Subject: Welding robot arms for the training centres

Dear colleagues,

Our agency equips public vocational colleges. For the next framework tender we need a floor-mounted six-axis arc-welding robot arm that carries its own wire spool, feeder and torch. We will take 300 a year for four years. Bids are judged on measured figures and on price. Complete with feeder and torch, but without cabinet and welding source, an arm should cost us no more than €18,000.

It must carry 6 kg at the flange, torch included, and reach 1,430 mm from the waist axis to the centre of the wrist. We ask for ±0.1 mm repeatability, at least 150°/s at waist, shoulder and elbow, and 450°/s in the torch's twist. The waist must turn 150° each way and the torch 180° each way. The wrist and the 400 mm of arm behind it must enter a frame opening 250 mm wide. On our present arms the torch cable snags on the work; here it must not hang outside the arm.

Learners will drive the arm into the ends of its travel. At the waist, where it happens most, that may cost a small part but never a large one. The arm must hold its pose when the power fails. Motors, plugs and gearing must be IP54. Without wire it may weigh 200 kg.

It has to fit what the colleges own:
- floor plates with M16 threads on 324 x 250 mm and M12 threads on 250 x 324 mm
- 220 V three-phase servo drivers, with cable plugs of sizes 16B and 6B
- welding sources of 350 A at 35 % duty, and 6 mm gas hose
- 15 kg wire spools to ISO 544, 270 mm across

The maker is a medium-sized machine builder. He can spend €80,000 on tooling in all, and his four fitters must finish six arms a week.

Kind regards,
Equipment purchasing

# The design

**What the reach costs at the shoulder**

The reach sets the links. The shoulder stands 165 mm ahead of the waist, the upper arm is 590, and the wrist lies 640 ahead of the elbow and 215 above it. Stretched out, that is 165 + 590 + √(640² + 215²) = 1,430 mm.

The worst static case is this pose held level. I estimate 31 kg of upper arm at 0.28 m from the shoulder, 26 kg of elbow at 0.65, 11 kg of forearm at 1.07, 4.5 kg of wrist at 1.32 and the 6 kg tool at 1.41. Together they need about 510 N·m. A 1.8 kW servo of 6 N·m through a 121:1 cycloidal reducer gives 6 × 121 × 0.8 = 580 N·m, and the reducer is rated at 600.

The margin of 70 N·m is worth only 12 kg at the elbow (70 / (9.81 × 0.59)), and it decides three things:

- **The spool rides on the turret.** At the elbow its 15.7 kg would add 91 N·m and overload the shoulder. Only the 3.6 kg feeder sits there, so the torch cable stays short.
- **Every casting beyond the upper arm is aluminium A356.** Base, turret and upper arm are ductile iron, which is stiffer in the same section, and the mass limit allows it.
- **The elbow motor stays at the elbow.** A parallel link would take 7.8 kg of drive down to the shoulder and save 45 N·m. The shoulder would still need the same reducer, and the link adds a rod and bearings to fit.

The upper arm is a hollow box, about 142 x 55 mm at its slim middle with 7 mm walls. The joint's peak of 1,500 N·m gives about 18 MPa there, so stiffness rules.

**One large drive, used twice**

The waist drive lifts no weight, it only turns inertia: about 70 kg m² at full reach. With 1,500 N·m it reaches 169°/s in 0.14 s. A smaller drive could turn it, but using the shoulder's servo and reducer again means one large servo, one large reducer and one set of tools for their seats. The price asks for that.

The waist motor stands upright on the turret. The reducer's case is screwed to the turret and its carrier to a pedestal in the base, from below. The elbow needs about 150 N·m; a 750 W servo and a smaller 121:1 reducer give 230. The reducers' own bearings carry these three joints.

**Getting the leads past the waist**

A hollow waist reducer would let the leads rise straight, but it needs a motor set to one side and would be a second type beside the shoulder's. Instead the leads lie in a trough round the reducer's pedestal and fold back above themselves. The bend rolls round by half the turret's angle, which allows ±167°.

The drum is 330 mm across and so passes inside the heads of the floor screws. The loop's levels are 142 mm apart, so the bend radius is 71. For the 16 mm welding lead that is only 4.4 diameters. Its 70 mm² carry 350 × √0.35 = 207 A rms, or 3 A/mm².

**A torch cable through the forearm's roll axis**

An outside cable is ruled out, so the fourth axis is hollow. From inside out there is a 16 mm cable, an 18 mm tube, a sleeve of 30 inside and 33 outside, a spinning shaft of 34 bore and a size 32 strain-wave reducer of 36 bore. The reducer is chosen for that bore: it gives 70 N·m where the tool and wrist need about 11. A 400 W servo beside the barrel drives it by belt.

The 16 mm cable carries 50 mm² of copper, loaded at 4.1 A/mm². It runs on through a tunnel under the forearm and down the 44 mm bore of the tool flange. The forearm's underside rises toward the elbow, and in an open tunnel the cable would stand up to 12 mm below it. So a cast web on each side and a 3 mm aluminium sheet screwed under them close the tunnel. Its first 40 mm behind the fork stay open, where the cable needs room to swing, and so do the last 20 mm before the forearm's flange, where the J4 sleeve holds the cable well above the gap.

**A wrist that enters a 250 mm opening**

Both wrist motors lie across the forearm, one behind the other, with belts under flat side covers. Over the cover screws that makes 214 mm. Motors at the wrist itself would widen what has to enter the frame.

The bend axis has a size 17 strain-wave reducer, 80:1, in one cheek and a thin ball bearing in the other. It needs about 11 N·m with the tool's centre at the flange, or 20 with it 150 mm ahead, and gives 22.

For the twist I would like another hollow strain-wave reducer. The one with a 36 mm bore is already 147 mm across its flange, and the fork is 130 wide. So two belts in series, a mitre pair and a 17:80 gear pair give 52:1 round the open bore, in a ring 109 across. A crossed roller bearing, 60 x 90 x 13, carries the flange. The mitre pair limits the axis to 9 N·m, which a 6 kg tool reaches about 150 mm off its axis. The pinion runs in an eccentric sleeve, and 20° of turn moves it 0.14 mm into the wheel to take out play.

**Ends of travel that learners will hit**

The waist's stop is a soft 18 mm steel pin in a polyurethane sleeve. At the peak torque the turret's lug presses it with 1,500 / 0.179 = 8.4 kN, 28 mm above its seat. At its steel's minimum yield the pin is fully plastic at 7.8 kN, so a runaway, which adds the arm's inertia, bends it, and it is renewed. A hard pin would pass the blow on to the casting. Shoulder and elbow have padded blocks; whether these and the castings bear a hit at full speed isn't shown and must be worked out before release. The roll, bend and twist axes are limited only by the controller.

**Castings for 1,200 arms**

Welded links would cost the four fitters time on every arm. Sand castings need only patterns and core boxes, give hollow links and let each drive's seats be cut together. They ask for draft and for 2 mm of stock on machined faces. The wrist housing is small and detailed, so it is investment cast.

Lids, brackets and motor plates are laser cut and need no tools. The shoulder cowl and motor hood are moulded in flame-retardant PC-ABS; 1,200 of each share a simple mould. The J4 sleeve, cable clamps and torch liner are sintered from PA12.

Servos, reducers, belts, bearings, feeder, torch, spool hub and connectors are bought.

**Building and reaching it**

The turret gets its two drives on the bench and is lowered onto the base. The upper arm follows, and then the elbow with its two drives. The forearm's eight screws are reached along its tunnel with a long bit, so it goes on before the wrist and the tunnel's cover. Belts slide on from the side; the J4, J5 and J6 motors and the intermediate shaft's seat move to tighten them. The wrist motors' plugs meet under a hatch. Pairs of gauge holes zero each joint.

**Check against the brief**

- Payload 6 kg: met on rated torque with the tool's centre at the flange's, using estimated masses (510 of 580 N·m at the shoulder, 11 of 22 in the bend); to be confirmed by weighing. With it 150 mm out it isn't shown: 20 of 22 N·m in the bend and 8.8 of 9 in the twist leave little for drag, which has to be worked out.
- Reach: met, 1,430 mm.
- Repeatability ±0.1 mm: to be tested. About 3 arcmin of play in the twist is 0.06 mm at the wire tip, 68 mm off the axis.
- Speed: met, 169°/s at the main axes (150 asked) and 516°/s in the twist (450 asked), with motors at 3,410 of at least 4,000 rpm and 4,500 of 5,000.
- Travel: met, ±167° at the waist (150 asked) and ±210° at the torch (180 asked).
- 250 mm opening: met, 214 mm with the forearm unrolled.
- Torch cable inside: missed with the torch folded back, otherwise to be tested. It runs within the arm's outline with the torch ahead or down, but the cable's slack bows out in the open fork when the torch folds back. Before release the controller must end the bend before the cable leaves the fork; that angle has to be found by test and costs some folding back.
- Waist stop: missed by the sums. At full speed and reach the arm carries ½ × 70 × 2.95² = 305 J, the motor's rotor (I estimate 0.0013 kg m², at 121 times the speed) adds about 80, and one pin may not absorb all of it: it gives way at 7.8 kN while the drive alone pushes with 8.4, so the lug can ride over it and tear the leads. Before release the stop must be redrawn so that a small renewable part takes up the energy and the push and spares the castings, shown by sums and a test. Its stroke may cost some of the 17° of travel beyond the 150° asked. The model doesn't yet have this new stop or the earlier end to the bend: it still shows the single pin and the bend's whole range.
- Holding the pose: every joint's motor has a brake. Not shown until the maker gives the brakes' torques; the shoulder's must hold 510 / 121 = 4.2 N·m. On the three wrist axes a belt lies between brake and load, and its strength must be checked too.
- IP54: sealed for it, to be tested. The base's hollow is open and drained.
- Mass: met by estimate, 172 of 200 kg without wire; to be confirmed by weighing.
- Floor plates, supply, plugs and gas: met, with 18 mm holes on 324 x 250 mm and 14 mm on 250 x 324, 220 V servos, 16B and 6B sockets and a 6 mm gas coupling. Spools: met at 270 mm across, but the bore isn't shown: the 51.6 mm hub takes one of 52 mm, and must be compared with ISO 544's smallest bore and changed for a slimmer one if it is too thick.
- 350 A at 35 %: to be tested for heat in the slim torch cable.
- €18,000: not costed; parts and castings must be quoted before the bid. The shared large drive and the sand castings serve it.
- €80,000 of tooling and six arms a week: not costed; patterns and moulds need prices, and the fitters' hours adding up.

Other weak spots: at 4.4 diameters in the waist and 3.6 in the fork, the welding lead and the torch cable bend tighter than makers commonly allow moving cables. Cables rated for it must be found or the bends widened, and then life-tested. The 2.1 m wire conduit has almost no spare length when the arm reaches down and under; its longest path must be worked out and its length set by that. The wrist and the tunnel's cover must come off before the forearm can. The hood must come off to fit the lifting eyes. These sit below the upright arm's centre of mass, so a third sling must keep it from tipping.

design.py (build123d, millimetres) builds the pieces and their assembly, and ends with product, the parts list, where each made piece names the folder of its shop programs. Its other words: bodies: what moves as one, the first standing still; joins: how the copies of a body hold; joints: a tree, each at 0 in the pose drawn; couples: gears, screws, belts and cables; cables: drawn only; order: each copy with the way it comes from, and how far; show: about six seconds of the product at work; stands: false if it is held, hung or bolted down; mounted: what a wall, door or bench holds; yearly: how many are made in a year; spec: the ratings, loads, sizes and flows of such a product; drives: what moves each axis; tools: tool points with their payload. Part 1 of 5:

FILE: design.py
"""Six-axis arc-welding arm with a hollow wrist: 6 kg at 1,430 mm, with feeder, spool and torch."""

import functools
import math
from bisect import bisect
from collections import namedtuple
from itertools import accumulate

from build123d import *


# ---------------------------------------------------------------- axes
SHOULDER_OFFSET, SHOULDER_HEIGHT = 165, 435
UPPER_ARM, ELBOW_OFFSET, FOREARM = 590, 215, 640
SHOULDER = Vector(-SHOULDER_OFFSET, 0, SHOULDER_HEIGHT)  # origin of the upper arm
ELBOW = SHOULDER + (0, 0, UPPER_ARM)  # origin of the elbow housing
WRIST = ELBOW + (-FOREARM, 0, ELBOW_OFFSET)  # origin of forearm and wrist housing
X, Y, Z = Vector(1, 0, 0), Vector(0, 1, 0), Vector(0, 0, 1)

# ---------------------------------------------------------------- shop standards
STOCK, DRAFT, LEAD = 2, 1.2, 0.6  # machining stock, draft in degrees, lead-in chamfer
PITCH = {3: 0.5, 4: 0.7, 5: 0.8, 6: 1, 8: 1.25, 10: 1.5, 24: 1.5}
PLUG_PITCH, PLUG_DRILL = 1, 7  # DIN 906 M8x1
TAP_DRILL = {3: 2.5, 4: 3.3, 5: 4.2, 6: 5, 8: 6.8, 10: 8.5, 24: 22.5}
CLEAR = {3: 3.4, 4: 4.5, 5: 5.5, 6: 6.6, 8: 9, 10: 11}
HEAD = {3: 5.5, 4: 7, 5: 8.5, 6: 10, 8: 13, 10: 16}
HEX_KEY = {3: 2.5, 4: 3, 5: 4, 6: 5, 8: 6, 10: 8}
BUTTON = {3: (5.7, 1.65, 2), 4: (7.6, 2.2, 2.5)}
KEY_W, KEY_L = {8: 2, 10: 3, 40: 3}, 10  # DIN 6885 A keys by shaft; the thin wall of the 40 mm shaft takes a small one
KEY_SINK, KEY_RISE = {2: 1.2, 3: 1.8}, {2: 1, 3: 1.4, 5: 2.3, 6: 2.8}  # their ways in shaft and hub, by width
DOWEL_L, GAUGE_D, GAUGE_L = {4: 12, 6: 20, 8: 24}, 4, 6  # ISO 8734 pins by diameter; the holes by which each joint is zeroed
Diamond = namedtuple("Diamond", "head_l land shank shank_l")
DIAMONDS = {4: Diamond(4, 0.8, 3, 5), 6: Diamond(7, 1, 4, 6), 8: Diamond(10, 1.6, 6, 9)}  # locating pins by their heads, after DIN 6321 form C
PIN_PLAY, PIN_RELIEF = 0.01, 30  # such a head's g6 fit, and the slant of its four flats
CORD, GROOVE_W, GROOVE_DEPTH = 2, 2.7, 1.55  # O-rings
MOTOR_CORD, MOTOR_RECESS = 1.5, (2.1, 1.15)  # the O-ring on a motor's pilot; width and depth of its recess in the housing
SHEET, LID_T, PANEL_T = 3, 5, 4  # covers and caps; the J4 lid and the connector plate, which are tapped
PLAY = 0.04  # a spigot in its bore, taken off the spigot
GRIP, SQUEEZE = 0.01, 0.1  # interference of a pressed ring or pin (N7 in a seat, k6 on a journal), and of a rubber plug
LIP, LIP_T = 1.5, 2  # a grommet's lips, which hold it in a hole that is left as cast

# ---------------------------------------------------------------- bought drives
Servo = namedtuple("Servo", "frame length flange pilot pilot_l pcd screw holes shaft shaft_l key end_screw")
SERVO_130 = Servo(130, 185, 12, 110, 5, 145, 8, 4, 22, 55, 6, 6)
SERVO_80 = Servo(80, 175, 8, 70, 3, 90, 6, 4, 19, 35, 6, 5)
SERVO_60 = Servo(60, 128, 7, 50, 3, 70, 5, 4, 14, 30, 5, 5)
SERVO_40 = Servo(40, 110, 5, 30, 2.5, 46, 4, 2, 8, 25, 3, 3)
Cycloid = namedtuple("Cycloid", "spigot spigot_l od flange pcd screw body carrier out out_pcd out_screw motor gear_end dowel")
CYCLOID_L = Cycloid(155, 18, 183, 20, 169, 8, 150, 128, 52, 100, 10, 42, 38, 8)  # J1 and J2; lengths from the flange's seat
CYCLOID_S = Cycloid(113, 15, 140, 18, 127, 6, 113, 94, 46, 70, 8, 52, 33, 6)  # J3
CYCLOID_RATIO, CASE_SCREWS, RECESS, CARRIER_SEAL = 121, 12, 3, 36  # each carrier is centred in a recess of its link, and sealed round its bore
CARRIER_ANGLES, CARRIER_DOWEL = [group + k * 24 for group in (90, 210, 330) for k in (-1, 0, 1)], 270
J4_RATIO, J4_SPIGOT, J4_SPIGOT_L, J4_OD, J4_FLANGE, J4_PCD = 50, 115, 32.5, 147, 11, 132
J4_OUT_D, J4_OUT, J4_OUT_PCD, J4_IN_D, J4_IN, J4_IN_PCD, J4_BORE = 97, 25, 70, 60, 39.5, 50, 36
J5_RATIO, J5_BODY, J5_OD, J5_FLANGE, J5_PCD, J5_OUT_D, J5_OUT, J5_OUT_PCD, J5_KEY = 80, 63, 79, 7, 71, 38, 30, 27, 3
Bearing = namedtuple("Bearing", "bore od width inner")
B608, B3200, B6900, B6901 = Bearing(8, 22, 7, 12.5), Bearing(10, 30, 14, 16), Bearing(10, 22, 6, 13.8), Bearing(12, 24, 6, 15.8)
B6808, B6812, CROSSED = Bearing(40, 52, 7, 44.2), Bearing(60, 78, 10, 66), Bearing(60, 90, 13, 73.7)
Belt = namedtuple("Belt", "pitch width teeth large small")
BELT_J4, BELT_J5 = Belt(5, 15, 80, 40, 24), Belt(3, 9, 200, 30, 18)
BELT_J6_MOTOR, BELT_J6_WRIST = Belt(3, 9, 128, 60, 18), Belt(3, 9, 180, 60, 18)
BELT_FORM = {3: (0.381, 0.8, 1.28, 2, 12), 5: (0.572, 1.17, 2.16, 3.25, 20)}  # HTD: pitch line, back, groove depth, groove width, pulley width
PULLEY_HUB = {8: 12, 10: 15, 14: 20, 40: 44}  # by bore
MITRE_MODULE, MITRE_TEETH, MITRE_BACK, MITRE_FRONT, MITRE_TOE = 1.5, 20, 20.5, 9.5, 0.7  # faces from the cones' apex
SHIM = (10, 16, 0.5)  # DIN 988, picked for each mitre gear to take the pair's play out
WHEEL_TEETH, PINION_TEETH, BACKLASH = 80, 17, 0.01  # module 1; each tooth is so much thin when the eccentric and the shims are set, which leaves 3 arcmin at the flange

# ---------------------------------------------------------------- base
FOOT, FOOT_T, FOOT_R, ANCHOR_FAR, ANCHOR_NEAR, FOOT_RELIEF = 380, 22, 45, 162, 125, 108
DRUM_R, DRUM_WALL, DRUM_TOP, TROUGH_FLOOR = 165, 9, 124, 24
PEDESTAL_R, PEDESTAL_IN, PEDESTAL_T = 74, 62, 23
BOX_X, BOX_W, BOX_TOP, BOX_WALL = 192, 200, 120, 11
PLATE_Z, PLATE_H = 68, 100  # connector plate
STOP_X, STOP_D, STOP_SINK, STOP_TOP, BUFFER = 179, 18, 30, 158, (17.5, 25)  # waist stop and its sleeve
PILLAR_X, PILLAR_HALF, PILLAR_HEAD = 178, 15, 84  # carries the waist stop down to the foot
SOCKET_POWER, SOCKET_SIGNAL, SOCKET_WELD, SOCKET_GAS = (31, -23), (47, 23), (-43, -18), (-73, -27)  # on the plate
Socket = namedtuple("Socket", "cut flange screws grid contact")
HEAVY_16B, HEAVY_6B = Socket((86, 35), (113, 43), (103, 32), (8, 4), 3), Socket((52, 35), (80, 43), (70, 32), (10, 5), 1.6)  # EN 175301-801 bulkhead housings
SOCKETS, WELD_CUT, GAS_CUT = [(HEAVY_16B, SOCKET_POWER), (HEAVY_6B, SOCKET_SIGNAL)], 24, 14
BOARD_AT, BOARD_SIZE, BOARD_HOLES, BOARD_T, BOARD_PLUG, STANDOFF = (-50, 18), (68, 42), (60, 34), 1.6, (20, 12), 12
HOLDER_PEGS = [(-23.2, 3), (23.2, -9)]  # of the AA cell's holder
DRAIN_Y, DRAIN_Z, DRAIN_SLOPE, DRAIN_TURN, DRAIN_SINK = 8, 107, 6, 12, 3  # the J1 drain opens toward the connector plate, beside the pillar
EARTH_AT, EARTH_Z, EARTH_TURN = (116, -48), TROUGH_FLOOR + 4, 20  # the earth screw's boss
WELDING_D = 16  # 70 mm2
LOOP_LOW, LOOP_HIGH, LOOPS = 36, 178, [(14, 144.5), (10, 130), (WELDING_D, 114.5), (6, 101)]  # the waist loop: diameter and radius of power, signal, welding and gas
CLAMP_ANGLE, CLAMP_R, CLAMP_FOOT_R, CLAMP_FOOT_T = 75, (96, 153), (98, 146), 3  # its two clamps

# ---------------------------------------------------------------- turret
SKIRT_Z, DECK_Z, DECK_UNDER, WELL_TOP, TURRET_WALL = DRUM_TOP + 1.5, 204, 190, 322, 8
J1_SEAT = DRUM_TOP - RECESS + CYCLOID_L.out
WELL_NEAR, WELL_FAR, WELL_FRONT = -118, 80, -65
NECK = [(194, -148), (250, -151), (300, -166), (360, -203), (430, -250)]  # height, front edge
TUBE_R, TUBE_WALL, TUBE_NEAR, TUBE_FAR = 99, 9, -125, 98
TUBE = [(-99, 99, 99), (-99, -70, 99), (-16, -99.4, 30), (32, -168, 28), (95, -168, 40), (95, 99, 95)]  # shoulder tube with its cable duct
ARM_FACE = 100  # the upper arm's inner face
J2_SEAT = ARM_FACE + RECESS - CYCLOID_L.out
MOTOR_PAD_D, MOTOR_PAD_W = 167, 132  # the pads under the two large motors
COWL_STEP, COWL_END, COWL_BEVEL, COWL_SEAT, COWL_SCREW_R, COWL_ANGLES = -165, -200, 30, -128, 88, (65, 180, 253)
HOOD_INSET, HOOD_LEAN, HOOD_SEAT, MOULD_WALL, MOULD_DRAFT, NOTCH = 4, 2.5, 3, 3, 1, 11  # the covers' draft
HOOD_RAKE, MOULD_FILLET, SEAT_FILLET = 3, 1.5, 1.2  # the lean of the hood's front edge, where its mould shuts; the covers' corners inside and round the screws' seats
HOOD_TOP, HOOD_KNEE, HOOD_REAR, HOOD_BEVEL, HOOD_SCREWS = 484, -28, (165, 402), 29, [(46, -103), (143, 0), (95, 65)]
CABLE_HATCH, TURRET_JUNCTION = (122, 0, 54, 64), (92, 266)  # in the deck and the far wall
JUNCTION, JUNCTION_SCREWS, JUNCTION_T, JUNCTION_IN, JUNCTION_OUT = (36, 56), (44, 66), 4, 14, 26  # the flanged gland at each end of the arm's hose
HOSE_D = 35  # corrugated, NW 29
LUG_R, LUG_ANGLES, LUG_STEP = (104, 129), (71, 99), (135, 89)
STOP_ANGLES, STOP_SCREW_ANGLES, STOP_DOWEL_ANGLE, STOP_T, PAD_T = (262, 333), (298, 318), 308, 15, 9  # the shoulder stop and its pads
POST_X, POST_R, POST_OUT, POST_TOP = -12, 15, 12, WELL_TOP - 4  # the lifting posts, and how far their axes stand out of the walls
EYE_SEAT_D, EYE_SEAT_Z = 26, POST_TOP - STOCK  # spot face for the 25 mm collar of a DIN 580 M10 eye
WAIST_LUG, LUG_HALF = [(-188, 138, 4), (-160, 138, 4), (-160, 160, 4), (-188, 160, 4)], 14
SPOOL_TURN = 6
SPOOL_PLANE = Plane((75, -128, 0), x_dir=X.rotate(Axis.Z, SPOOL_TURN), z_dir=-Y.rotate(Axis.Z, SPOOL_TURN))
BRACKET_SCREWS = [(-36, 310), (-36, 294), (15, 291)]

# ---------------------------------------------------------------- upper arm
ARM_MID, ARM_WALL = 134, 7
ARM_ROWS = [(s, a, b, near, far, 7, ARM_MID) for s, a, b, near, far in [  # along, front, rear, inner and outer face
    (-100, -100, 100, 101, 170), (12, -99, 99, 101, 170), (70, -86, 86, 102, 169), (120, -73, 87, 104, 167),
    (200, -55, 95, 107, 165), (300, -43, 99, 108, 163), (372, -42, 99, 108, 162), (472, -49, 94, 106, 161),
    (545, -65, 84, 103, 161), (580, -75, 77, 101, 161), (666, -76, 76, 101, 161)]]
Hub = namedtuple("Hub", "z radius unit pocket floor cap cap_y")
HUB_J2, HUB_J3 = Hub(0, 100, CYCLOID_L, 74, 121, 168, 164), Hub(UPPER_ARM, 76, CYCLOID_S, 52, 117, 124, 156)  # pockets and caps
HOSE_X, CLIPS_Z, CLIP_PAD_Y, ARM_EARTH, ARM_EARTH_Y = 25, (230, 400), 167, (62, 170), 169  # the hose's clips and the earth screw, on the outer face
CLIP_W, CLIP_T, CLIP_LINER, CLIP_SCREW, CLIP_END = 15, 1, 1.8, 27, 35  # rubber-lined clip; its long legs let a straight key pass the loop
STOP_PIN_D, STOP_PIN_L, STOP_PIN_Y, STOP_PIN_ANGLE = 12, 36, 83, 271.5  # runs inside the elbow's shroud

# ---------------------------------------------------------------- elbow
BARREL_R, BARREL_MOUTH, BARREL_REAR, J4_SEAT, ELBOW_WALL = 84, -212, -20, -203, 7
BLOCK_Y, BLOCK_FRONT, BLOCK_REAR, BLOCK_BOTTOM, BLOCK_TOP = 85, -197, -42, 43, 163
CUP_NEAR, CUP_FAR, LEDGE_Z, LEDGE_START, LEDGE_END = -36, 36, 101, -6, 96
WEB = [(-190, 160, 0), (-190, 107, 20), (-41, -84, 84), (84, -84, 84), (84, 73, 4), (LEDGE_END, 73, 4), (LEDGE_END, LEDGE_Z + STOCK, 4),
       (LEDGE_START, LEDGE_Z + STOCK, 0), (LEDGE_START - 4, LEDGE_Z - STOCK, 0), (BLOCK_REAR - 4, LEDGE_Z - STOCK, 0), (BLOCK_REAR - 4, 160, 0)]
SHROUD_R, J3_SEAT = 79, ARM_FACE + RECESS - CYCLOID_S.out
CASE_FRONT, CASE_FLOOR, CASE_END, CASE_H = -71, -63, -161, 114  # the J4 belt case
ELBOW_COVER = [(-157, 127, 5), (-157, 73, 8), (-133, 49, 8), (-48, 49, 5), (-48, 127, 5)]
ELBOW_JUNCTION = (-146, 122)
ELBOW_STOP_R, ELBOW_STOP_ANGLES, ELBOW_STOP_SCREWS = (57.5, 70), (99, 171), (105, 135, 165)  # on three of the J3 reducer's screws
ELBOW_COVER_SCREWS = [(-151, 118), (-150, 76), (-54, 55), (-54, 118)]
BARREL_BOSSES = [(x, y) for x in (-99, -34) for y in (-35, 35)]
RING_R, RING_T, RING_PCD = 86, 12, 159  # the dark ring at the barrel's mouth
J4_SHAFT_ID, J4_SHAFT_FLANGE, J4_PULLEY_X, SLEEVE_OD, SLEEVE_ID, SLEEVE_PCD = 34, 6, -53, 33, 30, 46
SLEEVE_TUBE, SLEEVE_RIB = (18, 20), 1.2  # the inner tube that parts the torch cable from the wrist motors' leads
SLEEVE_WAIST, SLEEVE_RUN_OUT = 32, 3  # it is relieved inside the spinning shaft, and so far past each of its ends
J4_COLLAR, J4_SHAFT_END, CIRCLIP_T, CIRCLIP_GROOVE, CIRCLIP_SLOT, SLEEVE_FLANGE, SLEEVE_END = 42.5, -27, 1.75, 37.5, 1.85, 5, -238
J4_RIM, J4_PILOT_L, SLEEVE_HOLE = 66, 2, SLEEVE_OD + 0.6  # the shaft's pilot on the wave generator; the sleeve's seats in lid and forearm
J4_PLATE, J4_PLATE_T, J4_PLATE_SCREWS, J4_PAD = (66, 96), 5, (46, 82), 27
J4_RELIEF, J4_RELIEF_H = 1, 7.5  # the belt case's end wall is cored back, so that the plate slides its whole travel: room round the plate, and height
SHELF = [(BLOCK_REAR + 6, -38, 4), (304, -38, 8), (304, 86, 8), (BLOCK_REAR + 6, 86, 4)]
SHELF_T, SHELF_SCREWS = 5, [(x, y) for x in (10, 78) for y in (-22, 22)]
FEEDER_X, FEEDER_SCREWS = 216, [(-79, 14), (-79, 50), (69, 14), (69, 32)]
RAIL_T, INSULATOR_D, INSULATOR_T, INSULATOR_NECK = 12, 16, 3, 10  # a shoulder bush under and over the feeder's rail at each screw
FEEDER_PLUG = (-106, 40, -90, 78)  # hangs through the shelf

# ---------------------------------------------------------------- forearm
FOREARM_OUTLINE = [(-62, 62, 62), (-62, -62, 62), (25.6, -62, 62), (47.6, -40, 10), (150, -14, 400), (270, 1, 600), (391, 6, 6), (391, 113, 36), (245, 114, 330), (45, 62, 90)]
COVER_SCREWS = [(-22, 50), (148, 82), (364, 103), (383, 14), (168, -4), (1, -54)]
FOREARM_Y, FOREARM_WALL = 102, 6  # half the width under the covers
FLANGE_R, FLANGE_FRONT, FLANGE_IN = 76, 380, 398
FLANGE_REAR = FOREARM + J4_SEAT - J4_OUT + RECESS
FORK_END, FORK_NEAR, FORK_FAR, TUNNEL_R = 125, -72, 58, 44
NEAR_PAD, FAR_PAD, NEAR_CHEEK = -60, 72, -82  # seats of the wrist drives
GUSSET = [(384, 12, 0), (135, 0, 0), (135, -17, 0), (384, -62, 0)]
TUNNEL_PLANE = Plane((135, 0, -17), x_dir=(249, 0, -45), z_dir=(-45, 0, -249))  # the gussets' lower edges, which carry the tunnel's cover
TUNNEL_COVER, TUNNEL_SCREWS = [(30, -53, 5), (228, -53, 5), (228, 53, 5), (30, 53, 5)], [(u, v) for u in (40, 218) for v in (-48, 48)]
GUSSET_RIBS, RIB_Y, ROLL_MARK = (222, 313, 372), TUNNEL_R + 1.5, (376, -64)
HATCH_X, HATCH_Z, HATCH, HATCH_OPENING, HATCH_SCREWS = 295, 115, (80, 104), (56, 80), (68, 92)  # over the wrist motors' plugs
J5_MOTOR_ANGLE, MIDDLE_ANGLE, J6_MOTOR_ANGLE = 15.8, 15.5, 7.5  # lines of the belts
PLATE_T, PLATE_SCREWS, PLATE_TRAVEL = 4, [(-38, 15), (-16, -30), (16, -30)], 4
MOTOR_PLATE = [(-46, 23, 6), (-46, -5, 10), (-24, -37, 6), (25, -37, 6), (25, 23, 6)]
MOTOR_WINDOW = (24, 31, 22.5)  # from a wrist motor's axis: to its plain side, to its plugs' side, up and down
SEAT_FLANGE, SEAT_BODY, SEAT_PCD, SEAT_HOLE, SPACER = 54, 28, 42, 7, 16  # the intermediate shaft's seat; its wide holes let it tighten its belt
INNER_BELT, OUTER_BELT, FAR_BELT = -73, -85.5, 85  # inner faces of the wrist drives' pulleys
LEAD_WAY, LEAD_WAY_Z, LEAD_WAY_L = (294, 6), 41, 10  # where the wrist motors' leads come up from the tunnel
SMALL_SHAFT, GEAR_SHAFT, SHAFT_HEAD_L, NIP = 8, 10, 2, 0.3  # each shaft ends NIP short, so that its end screw clamps
SHAFT_HEAD, END_SCREW = {SMALL_SHAFT: 12, GEAR_SHAFT: 13}, {SMALL_SHAFT: 3, GEAR_SHAFT: 4}

# ---------------------------------------------------------------- wrist and torch
HOUSING_R, HOUSING_TOP, HOUSING_BOTTOM, END_RING_T = 54.5, -73, -118, 16
HOUSING = [(54.5, 54.5, 54.5), (-54.5, 54.5, 54.5), (-54.5, -28.4, 54.5), (-20, -52.6, 8), (-20, -69, 10), (20, -69, 10), (20, -52.6, 8), (54.5, -28.4, 54.5)]
BOSS_HALF, NEAR_IN, LEG_IN, NEAR_LEG, FAR_LEG, LEG_TOP, CROSS_BORE = 20, -26, 30, -70, 45, 70, 37
PINION_Y = -(WHEEL_TEETH + PINION_TEETH) / 2
WHEEL_ROOM, WHEEL_TOP, WHEEL_FACE, WHEEL_PCD, END_RING_PCD, WHEEL_PILOT = 85, -104, 10, 53, 100, 3
RACE_TOP, CLAMP_GAP = HOUSING_BOTTOM + 2, 0.15  # the end ring stands clear of the housing, so that its screws clamp the J6 bearing at any width of its tolerance
WHEEL_GAP, WHEEL_HUB_TOP, LIP_SEAL, LIP_SEAL_TOP = 0.4, -95, (50, 58, 4), -96.5  # a lip seal on the wheel's ground hub shuts the gear room off from the cable's bore
PLUG_RING = (24.2, 29, 2)  # DIN 7603, under the wrist's M24 plug
LINER_OD, LINER_WALL, LINER_SEAT, LINER_COLLAR = 43.4, 2, 48, 2
LOWER_BEARING, UPPER_BEARING = WHEEL_TOP + 1, -MITRE_BACK - SHIM[2] - B6900.width  # lower faces
# The pinion runs in an eccentric sleeve, which two opposed set screws turn and lock: 20 degrees move it 0.14 into the wheel
ECCENTRIC, ECCENTRIC_D, ECCENTRIC_COLLAR, ECCENTRIC_COLLAR_L, ECCENTRIC_BORE = 0.4, 33, 35, 3, 18
SETTER_Y, SETTER_Z, SETTER_L, SETTER_NOTCH = -10, -85, 10, (9, -6.5, 9)  # from the sleeve's axis; each notch's face, floor and height
CARTRIDGE_COLLAR, CARTRIDGE_END, CARTRIDGE_PCD, CARTRIDGE_NOSE, CARTRIDGE_LIP = 64, -85, 48, -66, 26
INPUT_BEARING = PINION_Y - MITRE_BACK - SHIM[2]  # its inner face
FLANGE_FACE, TOOL_SPIGOT, TOOL_SPIGOT_L, TOOL_BORE, TOOL_PCD, TOOL_SHOULDER = -140, 62, 6, 44, 56, 68  # hollow tool flange: 62 h7, 8 x M4 on 56, pin 4 H7
ADAPTER_D, ADAPTER_NECK, ADAPTER_STEP, ADAPTER_END, ADAPTER_BORE, MOUNT_PCD = 88, 72, -145, -152, 40, 78
MOUNT_END, COLLAR_H, NECK_D, NECK_BEND, NECK_ANGLE, NECK_L = -292, 21, 17, -356, 27, 150
COLLAR = [(-12.5, 12.5, 4), (-12.5, -12.5, 4), (20, -12.5, 2), (20, 12.5, 2)]
COLLAR_SLIT, COLLAR_SCREW = 1.6, (14, -8)
NECK_PLUG, NECK_PLUG_L, NECK_KEY = 12, 40, (3, 1.4, 12)  # the neck's plug in the mount's slit nose; width, height and length of its key

# ---------------------------------------------------------------- spool
SPOOL_AT, SPOOL_D, SPOOL_W, SPOOL_BORE, SPOOL_BACK, HUB_PCD = (77, 455), 270, 90, 52, 26, 44  # a D270 spool
DRIVE_PIN_D, DRIVE_PIN_R, DRIVE_PIN_ANGLE = 10, 44.5, 55  # ISO 544
BRACKET = [(-46, 284, 4), (28, 280, 4), (42, 330, 40), (130, 468, 32), (58, 505, 32), (-15, 338, 30), (-46, 313, 6)]
BRACKET_T, STAY_T, STAY_BEND, STAY_W, STAY_ANGLE, STAY_REACH, STAY_L, CONDUIT_AT, CONDUIT_HOLE = 6, 5, 8, 46, 45, 215, 128, 106, GAS_CUT + 0.4
GUARD_R, GUARD_W, GUARD_T, GUARD_ANGLES = 168, 104, 2, (58, 318)


# ================================================================ sketches, cutters and patterns
LOW, HIGH = (Align.CENTER, Align.CENTER, Align.MIN), (Align.CENTER, Align.CENTER, Align.MAX)


def side(y):
    """A sketch plane across the arm: x to the right, z up, its normal toward the motor side."""
    return Plane.XZ.offset(-y)


def facing(at, along, turn=0, toward=None):
    """A place whose z points along a way; its x points toward another, then turns about z."""
    toward = toward or (Y if abs(along.X) > 0.9 else X - along * along.X)
    return Plane(at, x_dir=toward, z_dir=along).location * Rot(0, 0, turn)


def polar(radius, angle, centre=(0, 0)):
    return centre[0] + radius * math.cos(math.radians(angle)), centre[1] + radius * math.sin(math.radians(angle))


def circle_of(pcd, count, start=0, centre=(0, 0)):
    return [polar(pcd / 2, start + k * 360 / count, centre) for k in range(count)]


def corners_of(width, height, centre=(0, 0)):
    return [(centre[0] + a * width / 2, centre[1] + b * height / 2) for a, b in ((1, 1), (-1, 1), (-1, -1), (1, -1))]


def rectangle(u0, v0, u1, v1, r=0):
    return [(u0, v0, r), (u1, v0, r), (u1, v1, r), (u0, v1, r)]


def moved(corners, du, dv):
    return [(u + du, v + dv, *rest) for u, v, *rest in corners]


def turns_of(corners):
    """Each corner (u, v, radius) of an outline that runs anticlockwise, with its way in, way out and turn."""
    for k, (u, v, r) in enumerate(corners):
        here, before, after = Vector(u, v), Vector(*corners[k - 1][:2]), Vector(*corners[(k + 1) % len(corners)][:2])
        way_in, way_out = (here - before).normalized(), (after - here).normalized()
        yield here, r, way_in, way_out, math.atan2(way_in.cross(way_out).Z, way_in.dot(way_out))


def inset(corners, by):
    """The same outline, moved inward."""
    points = [(here + Z.cross(a + b) * (by / (1 + a.dot(b))), r and max(r - math.copysign(1, turn) * by, 2)) for here, r, a, b, turn in turns_of(corners)]
    return [(p.X, p.Y, r) for p, r in points]


def outline(corners):
    """A face of straight lines and tangent arcs."""
    bends = []
    for here, r, a, b, turn in turns_of(corners):
        reach = r * math.tan(abs(turn) / 2)
        bends.append((here - a * reach, here + (b - a).normalized() * (r / math.cos(turn / 2) - r), here + b * reach, r, a))
    edges = []
    for k, (start, middle, end, r, way) in enumerate(bends):
        last = bends[k - 1][2]
        if (start - last).dot(way) > 0.15 or not r:
            edges.append(Edge.make_line(last, start))
            last = start
        if r:
            edges.append(Edge.make_three_point_arc(last, middle, end))
    return Face(Wire(edges))


def tapered(plane, corners, height, draft):
    """An outline drawn up from a plane, with draft."""
    top = inset(corners, abs(height) * math.tan(math.radians(draft)))
    return Solid.make_loft([plane * outline(corners).outer_wire(), plane.offset(height) * outline(top).outer_wire()], ruled=True)


def drafted(corners, y, draft=DRAFT):
    """A side outline drawn from the middle plane out to y, with draft."""
    return tapered(side(0), corners, -y, draft)


def slab(corners, y0, y1):
    """A side outline drawn from y0 to y1."""
    return Solid.extrude(side(y0) * outline(corners), Y * (y1 - y0))


def turned(profile, at=(0, 0, 0), along=Z):
    """A profile of (radius, length) or (radius, length, fillet), revolved about a line."""
    face = outline([(*p, 0)[:3] for p in profile])
    return Plane(at, z_dir=along) * Solid.revolve(Plane.XZ * face, 360, Axis.Z)


def rod(d, at, along, length):
    return Solid.make_cylinder(d / 2, length, Plane(at, z_dir=along))


def brick(x0, x1, y0, y1, z0, z1):
    return Solid.make_box(x1 - x0, y1 - y0, z1 - z0, Plane((x0, y0, z0)))


def sector(radii, angles, centre=(0, 0), r=0):
    with BuildSketch() as ring:
        with BuildLine():
            for radius in radii:
                CenterArc(centre, radius, angles[0], angles[1] - angles[0])
            for angle in angles:
                Line(*[polar(radius, angle, centre) for radius in radii])
        make_face()
        if r:
            fillet(ring.vertices(), r)
    return ring.sketch.face()


def on_x(x, points):
    return [Vector(x, y, z) for y, z in points]


def on_y(y, points):
    return [Vector(x, y, z) for x, z in points]


def on_z(z, points):
    return [Vector(x, y, z) for x, y in points]


# Round features of a piece: their mouths, the way in, diameter and depth. Kinds: "drill", "blind" (with the drill's point), "counterbore", "ream",
# "tap" (blind), "tap through", "plug" (fine thread), "sink" (countersunk), "seat" (a fit, with its lead-in), "room" (a milled clearance), "groove" (an O-ring's)
# and "face" (the stock above the mouth).
Cut = namedtuple("Cut", "kind points along d depth")
ORIGIN = [(0, 0)]


def cutter(cut):
    r, depth = cut.d / 2, cut.depth
    if cut.kind == "face":
        return turned([(0, -depth), (r, -depth), (r, 0), (0, 0)])
    if cut.kind == "seat":
        return turned([(0, -0.5), (r + LEAD, -0.5), (r + LEAD, 0), (r, LEAD), (r, depth), (0, depth)])
    if cut.kind == "sink":
        return turned([(0, -0.5), (1.12 * cut.d, -0.5), (1.12 * cut.d, 0), (CLEAR[cut.d] / 2, 1.12 * cut.d - CLEAR[cut.d] / 2), (CLEAR[cut.d] / 2, depth), (0, depth)])
    if cut.kind == "groove":
        return turned(rectangle(r - GROOVE_W / 2, -0.5, r + GROOVE_W / 2, depth))
    if cut.kind == "blind":
        return turned([(0, -0.5), (r, -0.5), (r, depth), (0, depth + 0.6 * r)])
    if cut.kind == "tap":
        core, end = TAP_DRILL[cut.d] / 2, depth + 2 * PITCH[cut.d]
        return turned([(0, -0.5), (r, -0.5), (r, depth), (core, depth), (core, end), (0, end + 0.36 * core)])
    return turned([(0, -0.5), (r, -0.5), (r, depth), (0, depth)])


def dowel_hole(d, at, along, through=0):
    """Takes half of a dowel, or goes through a piece of that thickness"""
    return Cut("ream", [Vector(at)], along, d, through or DOWEL_L[d] / 2 + 1)


def shank_hole(head, at, along, through=0):
    """Takes the shank of a diamond pin, or goes through a piece of that thickness"""
    return dowel_hole(DIAMONDS[head].shank, at, along, through or DIAMONDS[head].shank_l + 2)


def gauge_hole(at, along):
    """One of a pair on the two sides of a joint, which a two-pin gauge enters only at the joint's zero"""
    return Cut("ream", [Vector(at)], along, GAUGE_D, GAUGE_L)


def machine(cuts):
    """Takes round features out of the part that is being built."""
    for kinds in (("face",), ("room",), ("seat", "groove"), ("blind",), ("drill", "counterbore", "ream", "tap", "tap through", "plug", "sink")):
        tools = [Plane(p, z_dir=cut.along) * cutter(cut) for cut in cuts.values() if cut.kind in kinds for p in cut.points]
        if tools:
            add(tools, mode=Mode.SUBTRACT)


def blend(part, body, radius):
    """Adds a body to the part that is being built, with a fillet where they meet."""
    add(body)
    fillet(part.edges(Select.NEW), radius)


def creases(part):
    """The edges at which a part's faces meet at an angle."""
    normals = {}
    for face in part.faces():
        for edge in face.edges():
            normals.setdefault(edge, []).append(face.normal_at(edge @ 0.5))
    return [edge for edge, (first, *others) in normals.items() if any(first.get_angle(other) > 10 for other in others)]


def plate(corners, thickness, *holes):
    """A flat cut piece on z = 0; holes are (diameter, points) or outlines."""
    with BuildPart() as flat:
        with BuildSketch():
            add(outline(corners))
            for hole in holes:
                if isinstance(hole, tuple):
                    with Locations(*hole[1]):
                        Circle(hole[0] / 2, mode=Mode.SUBTRACT)
                else:
                    add(outline(hole), mode=Mode.SUBTRACT)
        extrude(amount=thickness)
    return flat.part


def slot(centre, length, width):
    return moved(rectangle(-(length + width) / 2, -width / 2, (length + width) / 2, width / 2, width / 2), *centre)


def oblong(size, centre=(0, 0), r=0):
    return moved(rectangle(-size[0] / 2, -size[1] / 2, size[0] / 2, size[1] / 2, r), *centre)


def disc(d):
    return rectangle(-d / 2, -d / 2, d / 2, d / 2, d / 2)


def section(x, y0, y1, z0, z1, n, mid, slope):
    """The outline across X at x: y0 to y1 wide at height mid, z0 to z1 high, n how full. Both halves lean in by slope."""
    y, half, edges = (y0 + y1) / 2, (y1 - y0) / 2, []
    for high in (z1 - mid, z0 - mid):
        lean = min(slope * abs(high), 0.6 * half)
        turns = [k * math.pi / 400 for k in range(401)]
        rise = [abs(math.sin(t)) ** (2 / n) if 0 < k < 400 else 0 for k, t in enumerate(turns)]
        fine = [Vector(x, y + (half - lean * r) * math.copysign(abs(math.cos(t)) ** (2 / n), math.cos(t)), mid + high * r) for t, r in zip(turns, rise)]
        run = [0, *accumulate((b - a).length for a, b in zip(fine, fine[1:]))]
        spots = [(bisect(run, s := run[-1] * k / 16) - 1, s) for k in range(1, 16)]
        points = [fine[0], *(fine[i] + (fine[i + 1] - fine[i]) * ((s - run[i]) / (run[i + 1] - run[i])) for i, s in spots), fine[-1]]
        ways = [Vector(0, -lean, way * high).normalized() * (run[-1] / 16) for way in (1, -1)]
        edges.append(Edge.make_spline(points, ways, parameters=list(range(17)), scale=False))
    return Wire(edges)


def barrel_end(row, depth):
    """Rows that close an end as a barrel about Z."""
    x, y0, y1, z0, z1, n, mid = row
    y, out = (y0 + y1) / 2, []
    for f in (0.12, 0.2, 0.3, 0.4, 0.5, 0.6, 0.7, 0.8, 0.87, 0.93, 0.97, 0.99, 1):
        fz = 1 - (1 - f) ** 4 * 1.3
        out.append((x + depth * (1 - math.sqrt(1 - f * f)), y + (y0 - y) * f, y + (y1 - y) * f, mid + (z0 - mid) * fz, mid + (z1 - mid) * fz, n, mid))
    return out


def even(rows):
    """Rows at even steps, on curves that pass through the given ones and never overshoot them."""
    steps = [math.hypot(b[0] - a[0], max(abs(v - u) for u, v in zip(a[1:5], b[1:5]))) for a, b in zip(rows, rows[1:])]
    rates = [[(v - u) / h for u, v in zip(a, b)] for a, b, h in zip(rows, rows[1:], steps)]
    slopes = [rates[0], *([2 * p * q / (p + q) if p * q > 0 else 0 for p, q in zip(a, b)] for a, b in zip(rates, rates[1:])), rates[-1]]
    out, count = [], min(max(round(sum(steps) / 20), 16), 44)
    for i in range(count):
        s, k = i * sum(steps) / (count - 1), 0
        while k < len(steps) - 1 and s > steps[k]:
            s, k = s - steps[k], k + 1
        t, h = s / steps[k], steps[k]
        out.append([(1 + 2 * t) * (1 - t) ** 2 * a + t * (1 - t) ** 2 * h * p + t * t * (3 - 2 * t) * b + t * t * (t - 1) * h * q for a, b, p, q in zip(rows[k], rows[k + 1], slopes[k], slopes[k + 1])])
    return out


def lofted(rows, at):
    """A smooth solid through rows (x, y0, y1, z0, z1, n, mid), with draft from mid."""
    rows = even(rows)
    near = [(rows[max(k - 1, 0)], rows[min(k + 1, len(rows) - 1)]) for k in range(len(rows))]
    steep = [min(math.hypot(1, max(abs(b[1] - a[1]), abs(b[2] - a[2])) / (b[0] - a[0])), 4) for a, b in near]
    return Solid.make_loft([at * section(*r, math.tan(math.radians(1.5)) * s) for r, s in zip(rows, steep)])


def flank(teeth, radius, backlash=BACKLASH):
    """Half the angle of a module 1, 20 degree involute tooth at a radius."""
    involute = lambda a: math.tan(a) - a
    base = teeth / 2 * math.cos(math.radians(20))
    return (math.pi / 2 - backlash) / teeth + involute(math.radians(20)) - involute(math.acos(min(base / radius, 1)))


def spur(teeth):
    root, tip, edges = teeth / 2 - 1.25, teeth / 2 + 1, []
    radii = [max(root, teeth / 2 * math.cos(math.radians(20))), teeth / 2, tip]
    for k in range(teeth):
        at = lambda r, way, step=0: Vector(*polar(r, math.degrees(way * flank(teeth, r)) + (k + step) * 360 / teeth))
        edges += [Edge.make_three_point_arc(*[at(r, -1) for r in radii]), Edge.make_line(at(tip, -1), at(tip, 1)),
                  Edge.make_three_point_arc(*[at(r, 1) for r in radii[::-1]]), Edge.make_line(at(root, 1), at(root, -1, 1))]
        if radii[0] > root:
            edges += [Edge.make_line(at(root, way), at(radii[0], way)) for way in (-1, 1)]
    return Face(Wire(edges))


def belt_span(belt):
    """The distance between the pulleys' axes, the two pitch radii and the lean of the runs."""
    r1, r2 = (n * belt.pitch / (2 * math.pi) for n in (belt.large, belt.small))
    span = belt.teeth * belt.pitch / 2
    for _ in range(30):
        lean = math.asin((r1 - r2) / span)
        span = (belt.teeth * belt.pitch - r1 * (math.pi + 2 * lean) - r2 * (math.pi - 2 * lean)) / (2 * math.cos(lean))
    return span, r1, r2, lean


def small_pulley_turn(belt, large_turn):
    """How far the small pulley is turned when the large one is, both from the line of the belt."""
    span, r1, r2, lean = belt_span(belt)
    top = math.pi / 2 - lean
    return math.degrees(top + (span * math.cos(lean) + (math.radians(large_turn) - top) * r1) / r2) % (360 / belt.small)


J4_MOTOR_Y = -belt_span(BELT_J4)[0]
J5_MOTOR = polar(belt_span(BELT_J5)[0], J5_MOTOR_ANGLE)
MIDDLE = polar(belt_span(BELT_J6_WRIST)[0], MIDDLE_ANGLE)
J6_MOTOR = polar(belt_span(BELT_J6_MOTOR)[0], J6_MOTOR_ANGLE, MIDDLE)


# ================================================================ castings
def across(axis, centre, points):
    """Points of a pattern about a joint's axis, which is Z or Y."""
    return [centre + (Vector(u, v, 0) if abs(axis.Z) else Vector(u, 0, v)) for u, v in points]


def drive_seat(unit, servo, seat, out):
    """What a cycloidal reducer and its motor need of their housing; out is the way toward the output"""
    motor = seat - out * unit.motor
    return {
        "spigot bore": Cut("seat", [seat], -out, unit.spigot, unit.spigot_l + 2),
        "motor pilot": Cut("room", [seat - out * (unit.spigot_l + 2)], -out, servo.pilot, unit.motor - unit.spigot_l),
        "motor seal": Cut("room", [motor], out, servo.pilot + 2 * MOTOR_RECESS[0], MOTOR_RECESS[1]),
        "case screws": Cut("tap", across(out, seat, circle_of(unit.pcd, CASE_SCREWS, 15)), -out, unit.screw, 1.5 * unit.screw + 5),
        "case dowel": shank_hole(unit.dowel, seat + X * unit.pcd / 2, -out),
        "motor screws": Cut("tap", across(out, motor, circle_of(servo.pcd, 4, 45)), out, servo.screw, servo.screw + 7.5),
        "grease way": Cut("plug", across(out, motor, [(servo.frame / 2 + 7, 0)]), out, 8, unit.motor - unit.spigot_l + 1),
    }


def carrier_seat(unit, face, out, thickness):
    """The recess, screw holes and dowel hole of the link on a reducer's carrier"""
    back = face + out * thickness
    return {
        "carrier recess": Cut("seat", [face], out, unit.carrier, RECESS),
        "carrier screws": Cut("drill", across(out, back, [polar(unit.out_pcd / 2, a) for a in CARRIER_ANGLES]), -out, CLEAR[unit.out_screw], thickness),
        "carrier dowel": shank_hole(unit.dowel, across(out, back, [polar(unit.out_pcd / 2, CARRIER_DOWEL)])[0], -out, thickness),
    }


ANCHORS, DOWEL_HOLES = corners_of(2 * ANCHOR_FAR, 2 * ANCHOR_NEAR), corners_of(2 * ANCHOR_NEAR, 2 * ANCHOR_FAR)
PLATE_SCREW_AT = [(y, z) for y in (-93, 93) for z in (-32, 0, 32)]
CLAMP_SCREWS = [polar(LOOPS[1][1], CLAMP_ANGLE + way * 10) for way in (-1, 1)]
DRAIN, DRAIN_WAY = (v.rotate(Axis.Z, DRAIN_TURN) for v in (Vector(PEDESTAL_R + 2.5, DRAIN_Y, DRAIN_Z), -X.rotate(Axis.Y, DRAIN_SLOPE)))
BASE_CUTS = {
    "top": Cut("face", on_z(DRUM_TOP, ORIGIN), -Z, 2 * DRUM_R + 10, 5),
    "pedestal underside": Cut("face", on_z(DRUM_TOP - PEDESTAL_T, ORIGIN), Z, 2 * PEDESTAL_IN - 4, 3),
    **carrier_seat(CYCLOID_L, Z * DRUM_TOP, -Z, PEDESTAL_T),
    "spot faces": Cut("room", on_z(FOOT_T, ANCHORS), -Z, 34, 2),
    "second spot faces": Cut("room", on_z(FOOT_T, DOWEL_HOLES), -Z, 28, 2),
    "anchors": Cut("drill", on_z(FOOT_T, ANCHORS), -Z, 18, FOOT_T + 3),
    "second anchors": Cut("drill", on_z(FOOT_T, DOWEL_HOLES), -Z, 14, FOOT_T + 3),
    "drains": Cut("drill", on_z(TROUGH_FLOOR, circle_of(244, 6)), -Z, 6.6, TROUGH_FLOOR - 3),
    "drain well": Cut("blind", on_z(DRUM_TOP - RECESS, [polar(DRAIN_Y, 90 + DRAIN_TURN)]), -Z, PLUG_DRILL + 1, 10),
    "drain way": Cut("blind", [DRAIN], DRAIN_WAY, PLUG_DRILL, 76),
    "grease drain": Cut("plug", [DRAIN], DRAIN_WAY, 8, 10 + DRAIN_SINK),
    "earth face": Cut("face", on_z(EARTH_Z, [EARTH_AT]), -Z, 26, 3),
    "earth screw": Cut("tap", on_z(EARTH_Z, [EARTH_AT]), -Z, 6, 12.5),
    "clamp screws": Cut("tap", on_z(TROUGH_FLOOR, CLAMP_SCREWS), -Z, 4, 8),
    "plate screws": Cut("tap", on_x(BOX_X, moved(PLATE_SCREW_AT, 0, PLATE_Z)), -X, 5, 11),
    "stop seat": Cut("ream", on_z(BOX_TOP, [(STOP_X, 0)]), -Z, STOP_D, STOP_SINK),
    "J1 gauge": gauge_hole((0, DRUM_R - 0.3, DRUM_TOP - 10), -Y),
}


@functools.cache
def base_outside():
    with BuildPart() as base:
        with BuildSketch(Plane.XY.offset(-STOCK)):
            RectangleRounded(FOOT, FOOT, FOOT_R)
        extrude(amount=FOOT_T + STOCK, taper=2)
        fillet(base.faces().sort_by(Axis.Z)[-1].edges(), 4)
        add(turned([(0, 10), (DRUM_R + 10, 10), (DRUM_R + 10, FOOT_T - 0.5), (DRUM_R + 1.5, FOOT_T + 1, 7), (DRUM_R - 0.5, DRUM_TOP + STOCK), (0, DRUM_TOP + STOCK)]))
        with BuildPart(mode=Mode.PRIVATE) as box:
            with BuildSketch(Plane.XY.offset(-STOCK)):
                add(outline(rectangle(100, -BOX_W / 2 - 2.5, BOX_X + 12, BOX_W / 2 + 2.5)))
            extrude(amount=BOX_TOP + STOCK, taper=DRAFT)
            fillet(box.edges().filter_by(Axis.X).group_by(Axis.Z)[-1], 5)
        add(box.part)
        fillet([edge for edge in base.edges(Select.NEW) if edge.bounding_box().max.Z > FOOT_T + 20], 3)
    return base.part


def base_rooms():
    trough = turned([(PEDESTAL_R + 8, TROUGH_FLOOR, 8), (DRUM_R - DRUM_WALL - 2, TROUGH_FLOOR, 8), (DRUM_R - DRUM_WALL, DRUM_TOP + 4), (PEDESTAL_R - 0.5, DRUM_TOP + 4)])
    window = Solid.extrude(Plane.YZ.offset(120) * outline(rectangle(-86, TROUGH_FLOOR + 1, 86, BOX_TOP - BOX_WALL, 4)), X * 80)
    under = turned([(0, -6), (DRUM_R - 12, -6), (DRUM_R - 15, 6, 4), (PEDESTAL_IN + 10, 6, 6), (PEDESTAL_IN, DRUM_TOP - PEDESTAL_T - STOCK, 4), (0, DRUM_TOP - PEDESTAL_T - STOCK)])
    reliefs = [brick(-FOOT_RELIEF / 2, FOOT_RELIEF / 2, -200, 200, -6, 4), brick(-200, 215, -FOOT_RELIEF / 2, FOOT_RELIEF / 2, -6, 4)]
    earth_boss = turned([(0, -10), (10, -10), (9, STOCK), (0, STOCK)], (*EARTH_AT, EARTH_Z))
    pillar = slab([(140, 0, 0), (PILLAR_X, 0, 0), (PILLAR_X, PILLAR_HEAD, 4), (BOX_X + 20, PILLAR_HEAD, 0), (BOX_X + 20, BOX_TOP, 0), (140, BOX_TOP, 0)], -PILLAR_HALF, PILLAR_HALF)
    return [trough - earth_boss, window - earth_boss - pillar, brick(BOX_X, BOX_X + 30, -110, 110, -6, BOX_TOP + 4), under, *reliefs]


@functools.cache
def base_casting():
    with BuildPart() as base:
        add(base_outside())
        add(base_rooms(), mode=Mode.SUBTRACT)
    return base.part


def make_base():
    with BuildPart() as base:
        add(base_casting())
        split(bisect_by=Plane.XY)
        machine(BASE_CUTS)
    return base.part


def well_plan(front):
    """The turret's walls from above: round toward the shoulder, flat at the sides, drawn in at the rear."""
    return [(front, WELL_FAR, WELL_FAR - 1), (front, WELL_NEAR, -WELL_NEAR - 1), (116, WELL_NEAR, 30), (174, 0, 130), (135, WELL_FAR, 20)]


def neck(wall, low, high):
    rows = [(low, NECK[0][1]), *NECK[1:-1], (high, NECK[-1][1])]
    return Solid.make_loft([Plane.XY.offset(z) * outline(inset(well_plan(front + 0.2 * wall), wall)).outer_wire() for z, front in rows])


def shoulder_tube():
    lean = math.tan(math.radians(DRAFT))
    return turned([(0, TUBE_NEAR), (TUBE_R + TUBE_NEAR * lean - 0.3, TUBE_NEAR), (TUBE_R - 0.3, 0), (TUBE_R - 0.3 - TUBE_FAR * lean, TUBE_FAR), (0, TUBE_FAR)], SHOULDER, Y)


COWL_SCREWS = [polar(COWL_SCREW_R, a) for a in COWL_ANGLES]
SHOULDER_STOP_SCREWS, SHOULDER_STOP_DOWEL = [polar(sum(LUG_R) / 2, a) for a in STOP_SCREW_ANGLES], polar(sum(LUG_R) / 2, STOP_DOWEL_ANGLE)
POSTS = [(POST_X, WELL_NEAR - POST_OUT), (POST_X, WELL_FAR + POST_OUT)]
J1_CUTS = drive_seat(CYCLOID_L, SERVO_130, Z * J1_SEAT, -Z)
J2_CUTS = drive_seat(CYCLOID_L, SERVO_130, SHOULDER + Y * J2_SEAT, Y)
TURRET_CUTS = {
    "skirt": Cut("face", on_z(SKIRT_Z, ORIGIN), Z, 2 * DRUM_R + 10, 5),
    "J1 seat": Cut("face", on_z(J1_SEAT, ORIGIN), Z, CYCLOID_L.od + 10, 4),
    "J2 seat": Cut("face", [SHOULDER + Y * J2_SEAT], -Y, CYCLOID_L.od + 1.5, 3),
    "J2 motor face": Cut("face", [SHOULDER + Y * (J2_SEAT - CYCLOID_L.motor)], Y, MOTOR_PAD_D + 4, 3),
    **{"J1 " + name: cut for name, cut in J1_CUTS.items()},
    **{"J2 " + name: cut for name, cut in J2_CUTS.items()},
    "cowl screws": Cut("tap", across(Y, SHOULDER + Y * TUBE_NEAR, COWL_SCREWS), Y, 5, 12),
    "hood screws": Cut("tap", on_z(WELL_TOP, HOOD_SCREWS), -Z, 5, 12),
    "bracket screws": Cut("tap", [SPOOL_PLANE.from_local_coords(p) for p in BRACKET_SCREWS], -SPOOL_PLANE.z_dir, 6, 12),
    "stop screws": Cut("tap through", across(Y, SHOULDER + Y * WELL_FAR, SHOULDER_STOP_SCREWS), -Y, 8, 17),
    "stop dowel": dowel_hole(8, across(Y, SHOULDER + Y * WELL_FAR, [SHOULDER_STOP_DOWEL])[0], -Y, 17),
    "eye seats": Cut("room", on_z(WELL_TOP, POSTS), -Z, EYE_SEAT_D, WELL_TOP - EYE_SEAT_Z),
    "lifting threads": Cut("tap", on_z(EYE_SEAT_Z, POSTS), -Z, 10, 18),  # for two DIN 580 eyes, which are taken out in service
    "junction screws": Cut("tap through", on_y(WELL_FAR, corners_of(*JUNCTION_SCREWS, TURRET_JUNCTION)), -Y, 4, TURRET_WALL + 2),
    "clamp screws": Cut("tap", on_z(DECK_UNDER, CLAMP_SCREWS), Z, 4, 8),
    "zero mark holes": Cut("drill", on_x(-DRUM_R, [(y, 184) for y in (-15, -5, 5, 15)]), X, 4, 5),
    "J1 gauge": gauge_hole((0, DRUM_R, DRUM_TOP + 12), -Y),
    "J2 gauge": gauge_hole(SHOULDER + (TUBE_R - 2, ARM_FACE - 10, 0), -X),
}


def j1_pad(low, high, by=0):
    return rod(MOTOR_PAD_D + by, Z * low, Z, high - low) & brick(-100, 100, -(MOTOR_PAD_W + by) / 2, (MOTOR_PAD_W + by) / 2, low, high)

def lifting_post(y):
    """Round toward the outside, with draft on its sides and its top."""
    way, left, right = math.copysign(1, y), POST_X - POST_R, POST_X + POST_R
    wall, nose = y - way * (POST_OUT + 3), y + way * POST_R
    plan = [(right + 0.7, wall, 0), (right, nose, POST_R - 0.5), (left, nose, POST_R - 0.5), (left - 0.7, wall, 0)][::int(way)]
    return Solid.extrude(Plane.XY.offset(DECK_Z - 4) * outline(plan), Z * (WELL_TOP - DECK_Z + 4)) & tapered(side(y - way * 20), rectangle(left - 5, DECK_Z - 10, right + 5, POST_TOP + 0.4), -way * 40, DRAFT)


def junction_window(centre, size=JUNCTION):
    return moved(rectangle(-size[0] / 2 - 1, -size[1] / 2 - 1, size[0] / 2 + 1, size[1] / 2 + 1, 7), *centre)


def hood_step():
    """The step in the turret's walls on which the hood stands; its front leans as the hood's edge does."""
    top = NECK[-1][0] + 1
    foot = WELL_FRONT + (top - WELL_TOP) * math.tan(math.radians(HOOD_RAKE))
    return slab([(foot, WELL_TOP, 0), (200, WELL_TOP, 0), (200, top, 0), (WELL_FRONT, top, 0)], -150, 150)


@functools.cache
def turret_outside():
    with BuildPart() as turret:
        add(neck(0, NECK[0][0], NECK[-1][0]))
        add(hood_step(), mode=Mode.SUBTRACT)
        blend(turret, turned([(0, SKIRT_Z - STOCK), (DRUM_R, SKIRT_Z - STOCK), (DRUM_R, DECK_Z, 10), (0, DECK_Z + 9)]), 6)
        add(shoulder_tube())
        add(Pos(SHOULDER) * drafted(TUBE, TUBE_NEAR))
        for _, y in POSTS:
            blend(turret, lifting_post(y), 2.5)
        blend(turret, tapered(SPOOL_PLANE.offset(-22), rectangle(-53, 276, 34, WELL_TOP - 1, 10), 22, 8), 2)  # pad of the spool bracket
        blend(turret, drafted(WAIST_LUG, -LUG_HALF, 2) + drafted(WAIST_LUG, LUG_HALF, 2), 3)
    return turret.part


def turret_rooms():
    unit, seat = CYCLOID_L, J1_SEAT - STOCK
    pad = J1_SEAT + unit.motor + STOCK
    with BuildPart() as well:
        add(neck(TURRET_WALL, DECK_Z, NECK[-1][0] + 1))
        add([slab(rectangle(x - 7, DECK_Z + 12, x + 7, POST_TOP - 30, 6), y + math.copysign(6, y), y - math.copysign(POST_OUT + TURRET_WALL + 3, y)) for x, y in POSTS])
        add(rod(2 * TUBE_R - 3, SHOULDER - Y * 130, Y, 260), mode=Mode.SUBTRACT)
        add(j1_pad(DECK_Z - 5, pad), mode=Mode.SUBTRACT)
        add([rod(20, (x, y, WELL_TOP), -Z, 22) for x, y in HOOD_SCREWS], mode=Mode.SUBTRACT)
        add([brick(-122, WELL_FRONT - 1, WELL_FAR - 14, 100, 320, 375), brick(20, 110, -130, -107, 278, WELL_TOP)], mode=Mode.SUBTRACT)
    skirt = turned([(0, 110), (DRUM_R - TURRET_WALL, 110), (DRUM_R - TURRET_WALL, DECK_UNDER, 6), (unit.od / 2 + 3, DECK_UNDER, 3), (unit.od / 2 + 2, seat),
                    (unit.spigot / 2 - STOCK, seat), (unit.spigot / 2 - STOCK, seat + unit.spigot_l + 5), (SERVO_130.pilot / 2 - STOCK, seat + unit.spigot_l + 5), (SERVO_130.pilot / 2 - STOCK, pad + 3), (0, pad + 3)])
    seat, pad = J2_SEAT + STOCK, J2_SEAT - unit.motor - STOCK
    with BuildPart() as tube:
        add(turned([(0, TUBE_NEAR - 2), (TUBE_R - TUBE_WALL - 0.5, TUBE_NEAR - 2), (TUBE_R - TUBE_WALL - 0.5, pad + 5, 2), (MOTOR_PAD_D / 2 + 1, pad + 5), (MOTOR_PAD_D / 2, pad), (SERVO_130.pilot / 2 - STOCK, pad),
                    (SERVO_130.pilot / 2 - STOCK, seat - unit.spigot_l - 5), (unit.spigot / 2 - STOCK, seat - unit.spigot_l - 5), (unit.spigot / 2 - STOCK, seat), (unit.od / 2 + 0.75, seat), (unit.od / 2 + 0.75, TUBE_FAR + 2), (0, TUBE_FAR + 2)], SHOULDER, Y))
        add(Pos(SHOULDER) * slab([(-20, -60, 6), (-8, -94, 30), (37, -159, 19), (86, -159, 31), (86, -63, 3), (60, -44, 3)], TUBE_NEAR - 2, -55))
        add([rod(16, p, Y, 40) for p in across(Y, SHOULDER + Y * (TUBE_NEAR - 4), COWL_SCREWS)], mode=Mode.SUBTRACT)
    x, y, length, width = CABLE_HATCH
    hatch = Solid.extrude(Plane.XY.offset(DECK_UNDER - 5) * outline(rectangle(x - length / 2, y - width / 2, x + length / 2, y + width / 2, 14)), Z * 30)
    return [well.part, skirt, tube.part, hatch, slab(junction_window(TURRET_JUNCTION), WELL_FAR - 12, WELL_FAR + 2)]


@functools.cache
def turret_casting():
    with BuildPart() as turret:
        add(turret_outside())
        for room in turret_rooms():
            add(room, mode=Mode.SUBTRACT)
    return turret.part


def make_turret():
    with BuildPart() as turret:
        add(turret_casting())
        add(j1_pad(J1_SEAT + CYCLOID_L.motor, J1_SEAT + CYCLOID_L.motor + 3, 1), mode=Mode.SUBTRACT)  # the J1 motor's face
        machine(TURRET_CUTS)
    return turret.part


ARM_PLANE = Plane((0, 0, 0), x_dir=Z, z_dir=Y)


def cap_screws(hub):
    return circle_of(hub.cap - 10, 4, 45)


def hub_cuts(hub):
    at = Z * hub.z
    return {
        "face": Cut("face", [at + Y * ARM_FACE], Y, hub.unit.carrier + 20, 4),
        "floor": Cut("face", [at + Y * hub.floor], -Y, 2 * hub.pocket - 8, 3),
        "cap seat": Cut("face", [at + Y * hub.cap_y], -Y, hub.cap, 8),
        **carrier_seat(hub.unit, at + Y * ARM_FACE, Y, hub.floor - ARM_FACE),
        "grease drain": Cut("plug", [at + Y * hub.floor], -Y, 8, hub.floor - ARM_FACE),
        "cap screws": Cut("tap", across(Y, at + Y * hub.cap_y, cap_screws(hub)), -Y, 4, 9),
    }


STOP_PIN = polar(CYCLOID_S.pcd / 2, STOP_PIN_ANGLE, (0, UPPER_ARM))
ARM_CUTS = {
    **{f"{joint} {name}": cut for joint, hub in (("J2", HUB_J2), ("J3", HUB_J3)) for name, cut in hub_cuts(hub).items()},
    "clip screws": Cut("tap through", on_y(CLIP_PAD_Y, [(HOSE_X + CLIP_SCREW, z) for z in CLIPS_Z]), -Y, 6, 16),
    "earth face": Cut("face", on_y(ARM_EARTH_Y, [ARM_EARTH]), -Y, 26, 3),
    "earth screw": Cut("tap through", on_y(ARM_EARTH_Y, [ARM_EARTH]), -Y, 6, 16),
    "stop pin": dowel_hole(STOP_PIN_D, on_y(ARM_FACE, [STOP_PIN])[0], Y, HUB_J3.floor + 6 - ARM_FACE),
    "J2 gauge": gauge_hole((HUB_J2.radius, ARM_MID - 6, 0), -X),
    "J3 gauge": gauge_hole((HUB_J3.radius - 0.5, ARM_MID - 6, UPPER_ARM), -X),
}


@functools.cache
def arm_outside():
    rows = barrel_end(ARM_ROWS[0], HUB_J2.radius) + ARM_ROWS[1:-1] + barrel_end(ARM_ROWS[-1], -HUB_J3.radius)[::-1]
    with BuildPart() as arm:
        add(lofted(rows, ARM_PLANE))
        for hub in (HUB_J2, HUB_J3):
            r = hub.unit.carrier / 2 + 6
            add(turned([(0, ARM_FACE - STOCK), (r, ARM_FACE - STOCK), (r + 3, ARM_FACE + 12), (0, ARM_FACE + 12)], Z * hub.z, Y))
        extrude(side(ARM_FACE + 12) * sector((LUG_R[0] - 1, LUG_R[1] + 1), LUG_ANGLES, r=5), amount=29, taper=2)  # stop lug
        fillet(arm.edges(Select.NEW), 3)
        extrude(side(ARM_FACE + 12) * sector((LUG_R[1] - 10, LUG_STEP[0]), (LUG_STEP[1], LUG_ANGLES[1] - 0.5), r=4), amount=28, taper=2)  # its raised front end
        add([tapered(side(CLIP_PAD_Y), rectangle(HOSE_X - 12, z - 12, HOSE_X + CLIP_END + 3, z + 12, 6), 8, -8) for z in CLIPS_Z])
        add(turned([(0, -9), (11, -9), (10, STOCK), (0, STOCK)], on_y(ARM_EARTH_Y, [ARM_EARTH])[0], Y))
        add(turned([(0, 0), (11, 0), (12, 9), (0, 9)], on_y(ARM_FACE, [STOP_PIN])[0], Y))
    return arm.part


def arm_rooms():
    """The hollow, a screw pocket in each hub, and the ways between them that carry the core"""
    rows = [(s, a + ARM_WALL, b - ARM_WALL, near + ARM_WALL, far - ARM_WALL, 5, mid) for s, a, b, near, far, _, mid in ARM_ROWS[2:-2]]
    rooms = [lofted([(80, *rows[0][1:]), *rows[1:-1], (514, -49, 82, *rows[-1][3:])], ARM_PLANE)]
    for hub, way, length in ((HUB_J2, 1, 38), (HUB_J3, -1, 54)):
        rooms.append(turned([(0, hub.floor + STOCK), (hub.pocket - 1, hub.floor + STOCK, 3), (hub.pocket, 180), (0, 180)], Z * hub.z, Y))
        rooms.append(Solid.extrude(Plane.XY.offset(hub.z + way * (hub.pocket - 20)) * outline(rectangle(-28, hub.floor + 4, 28, hub.cap_y - 7, 8)), Z * way * length))
    return rooms


@functools.cache
def arm_casting():
    with BuildPart() as arm:
        add(arm_outside())
        for room in arm_rooms():
            add(room, mode=Mode.SUBTRACT)
    return arm.part


def make_upper_arm():
    with BuildPart() as arm:
        add(arm_casting())
        machine(ARM_CUTS)
    return arm.part


ROLL = (0, ELBOW_OFFSET)  # the J4 axis, as y and z of the elbow
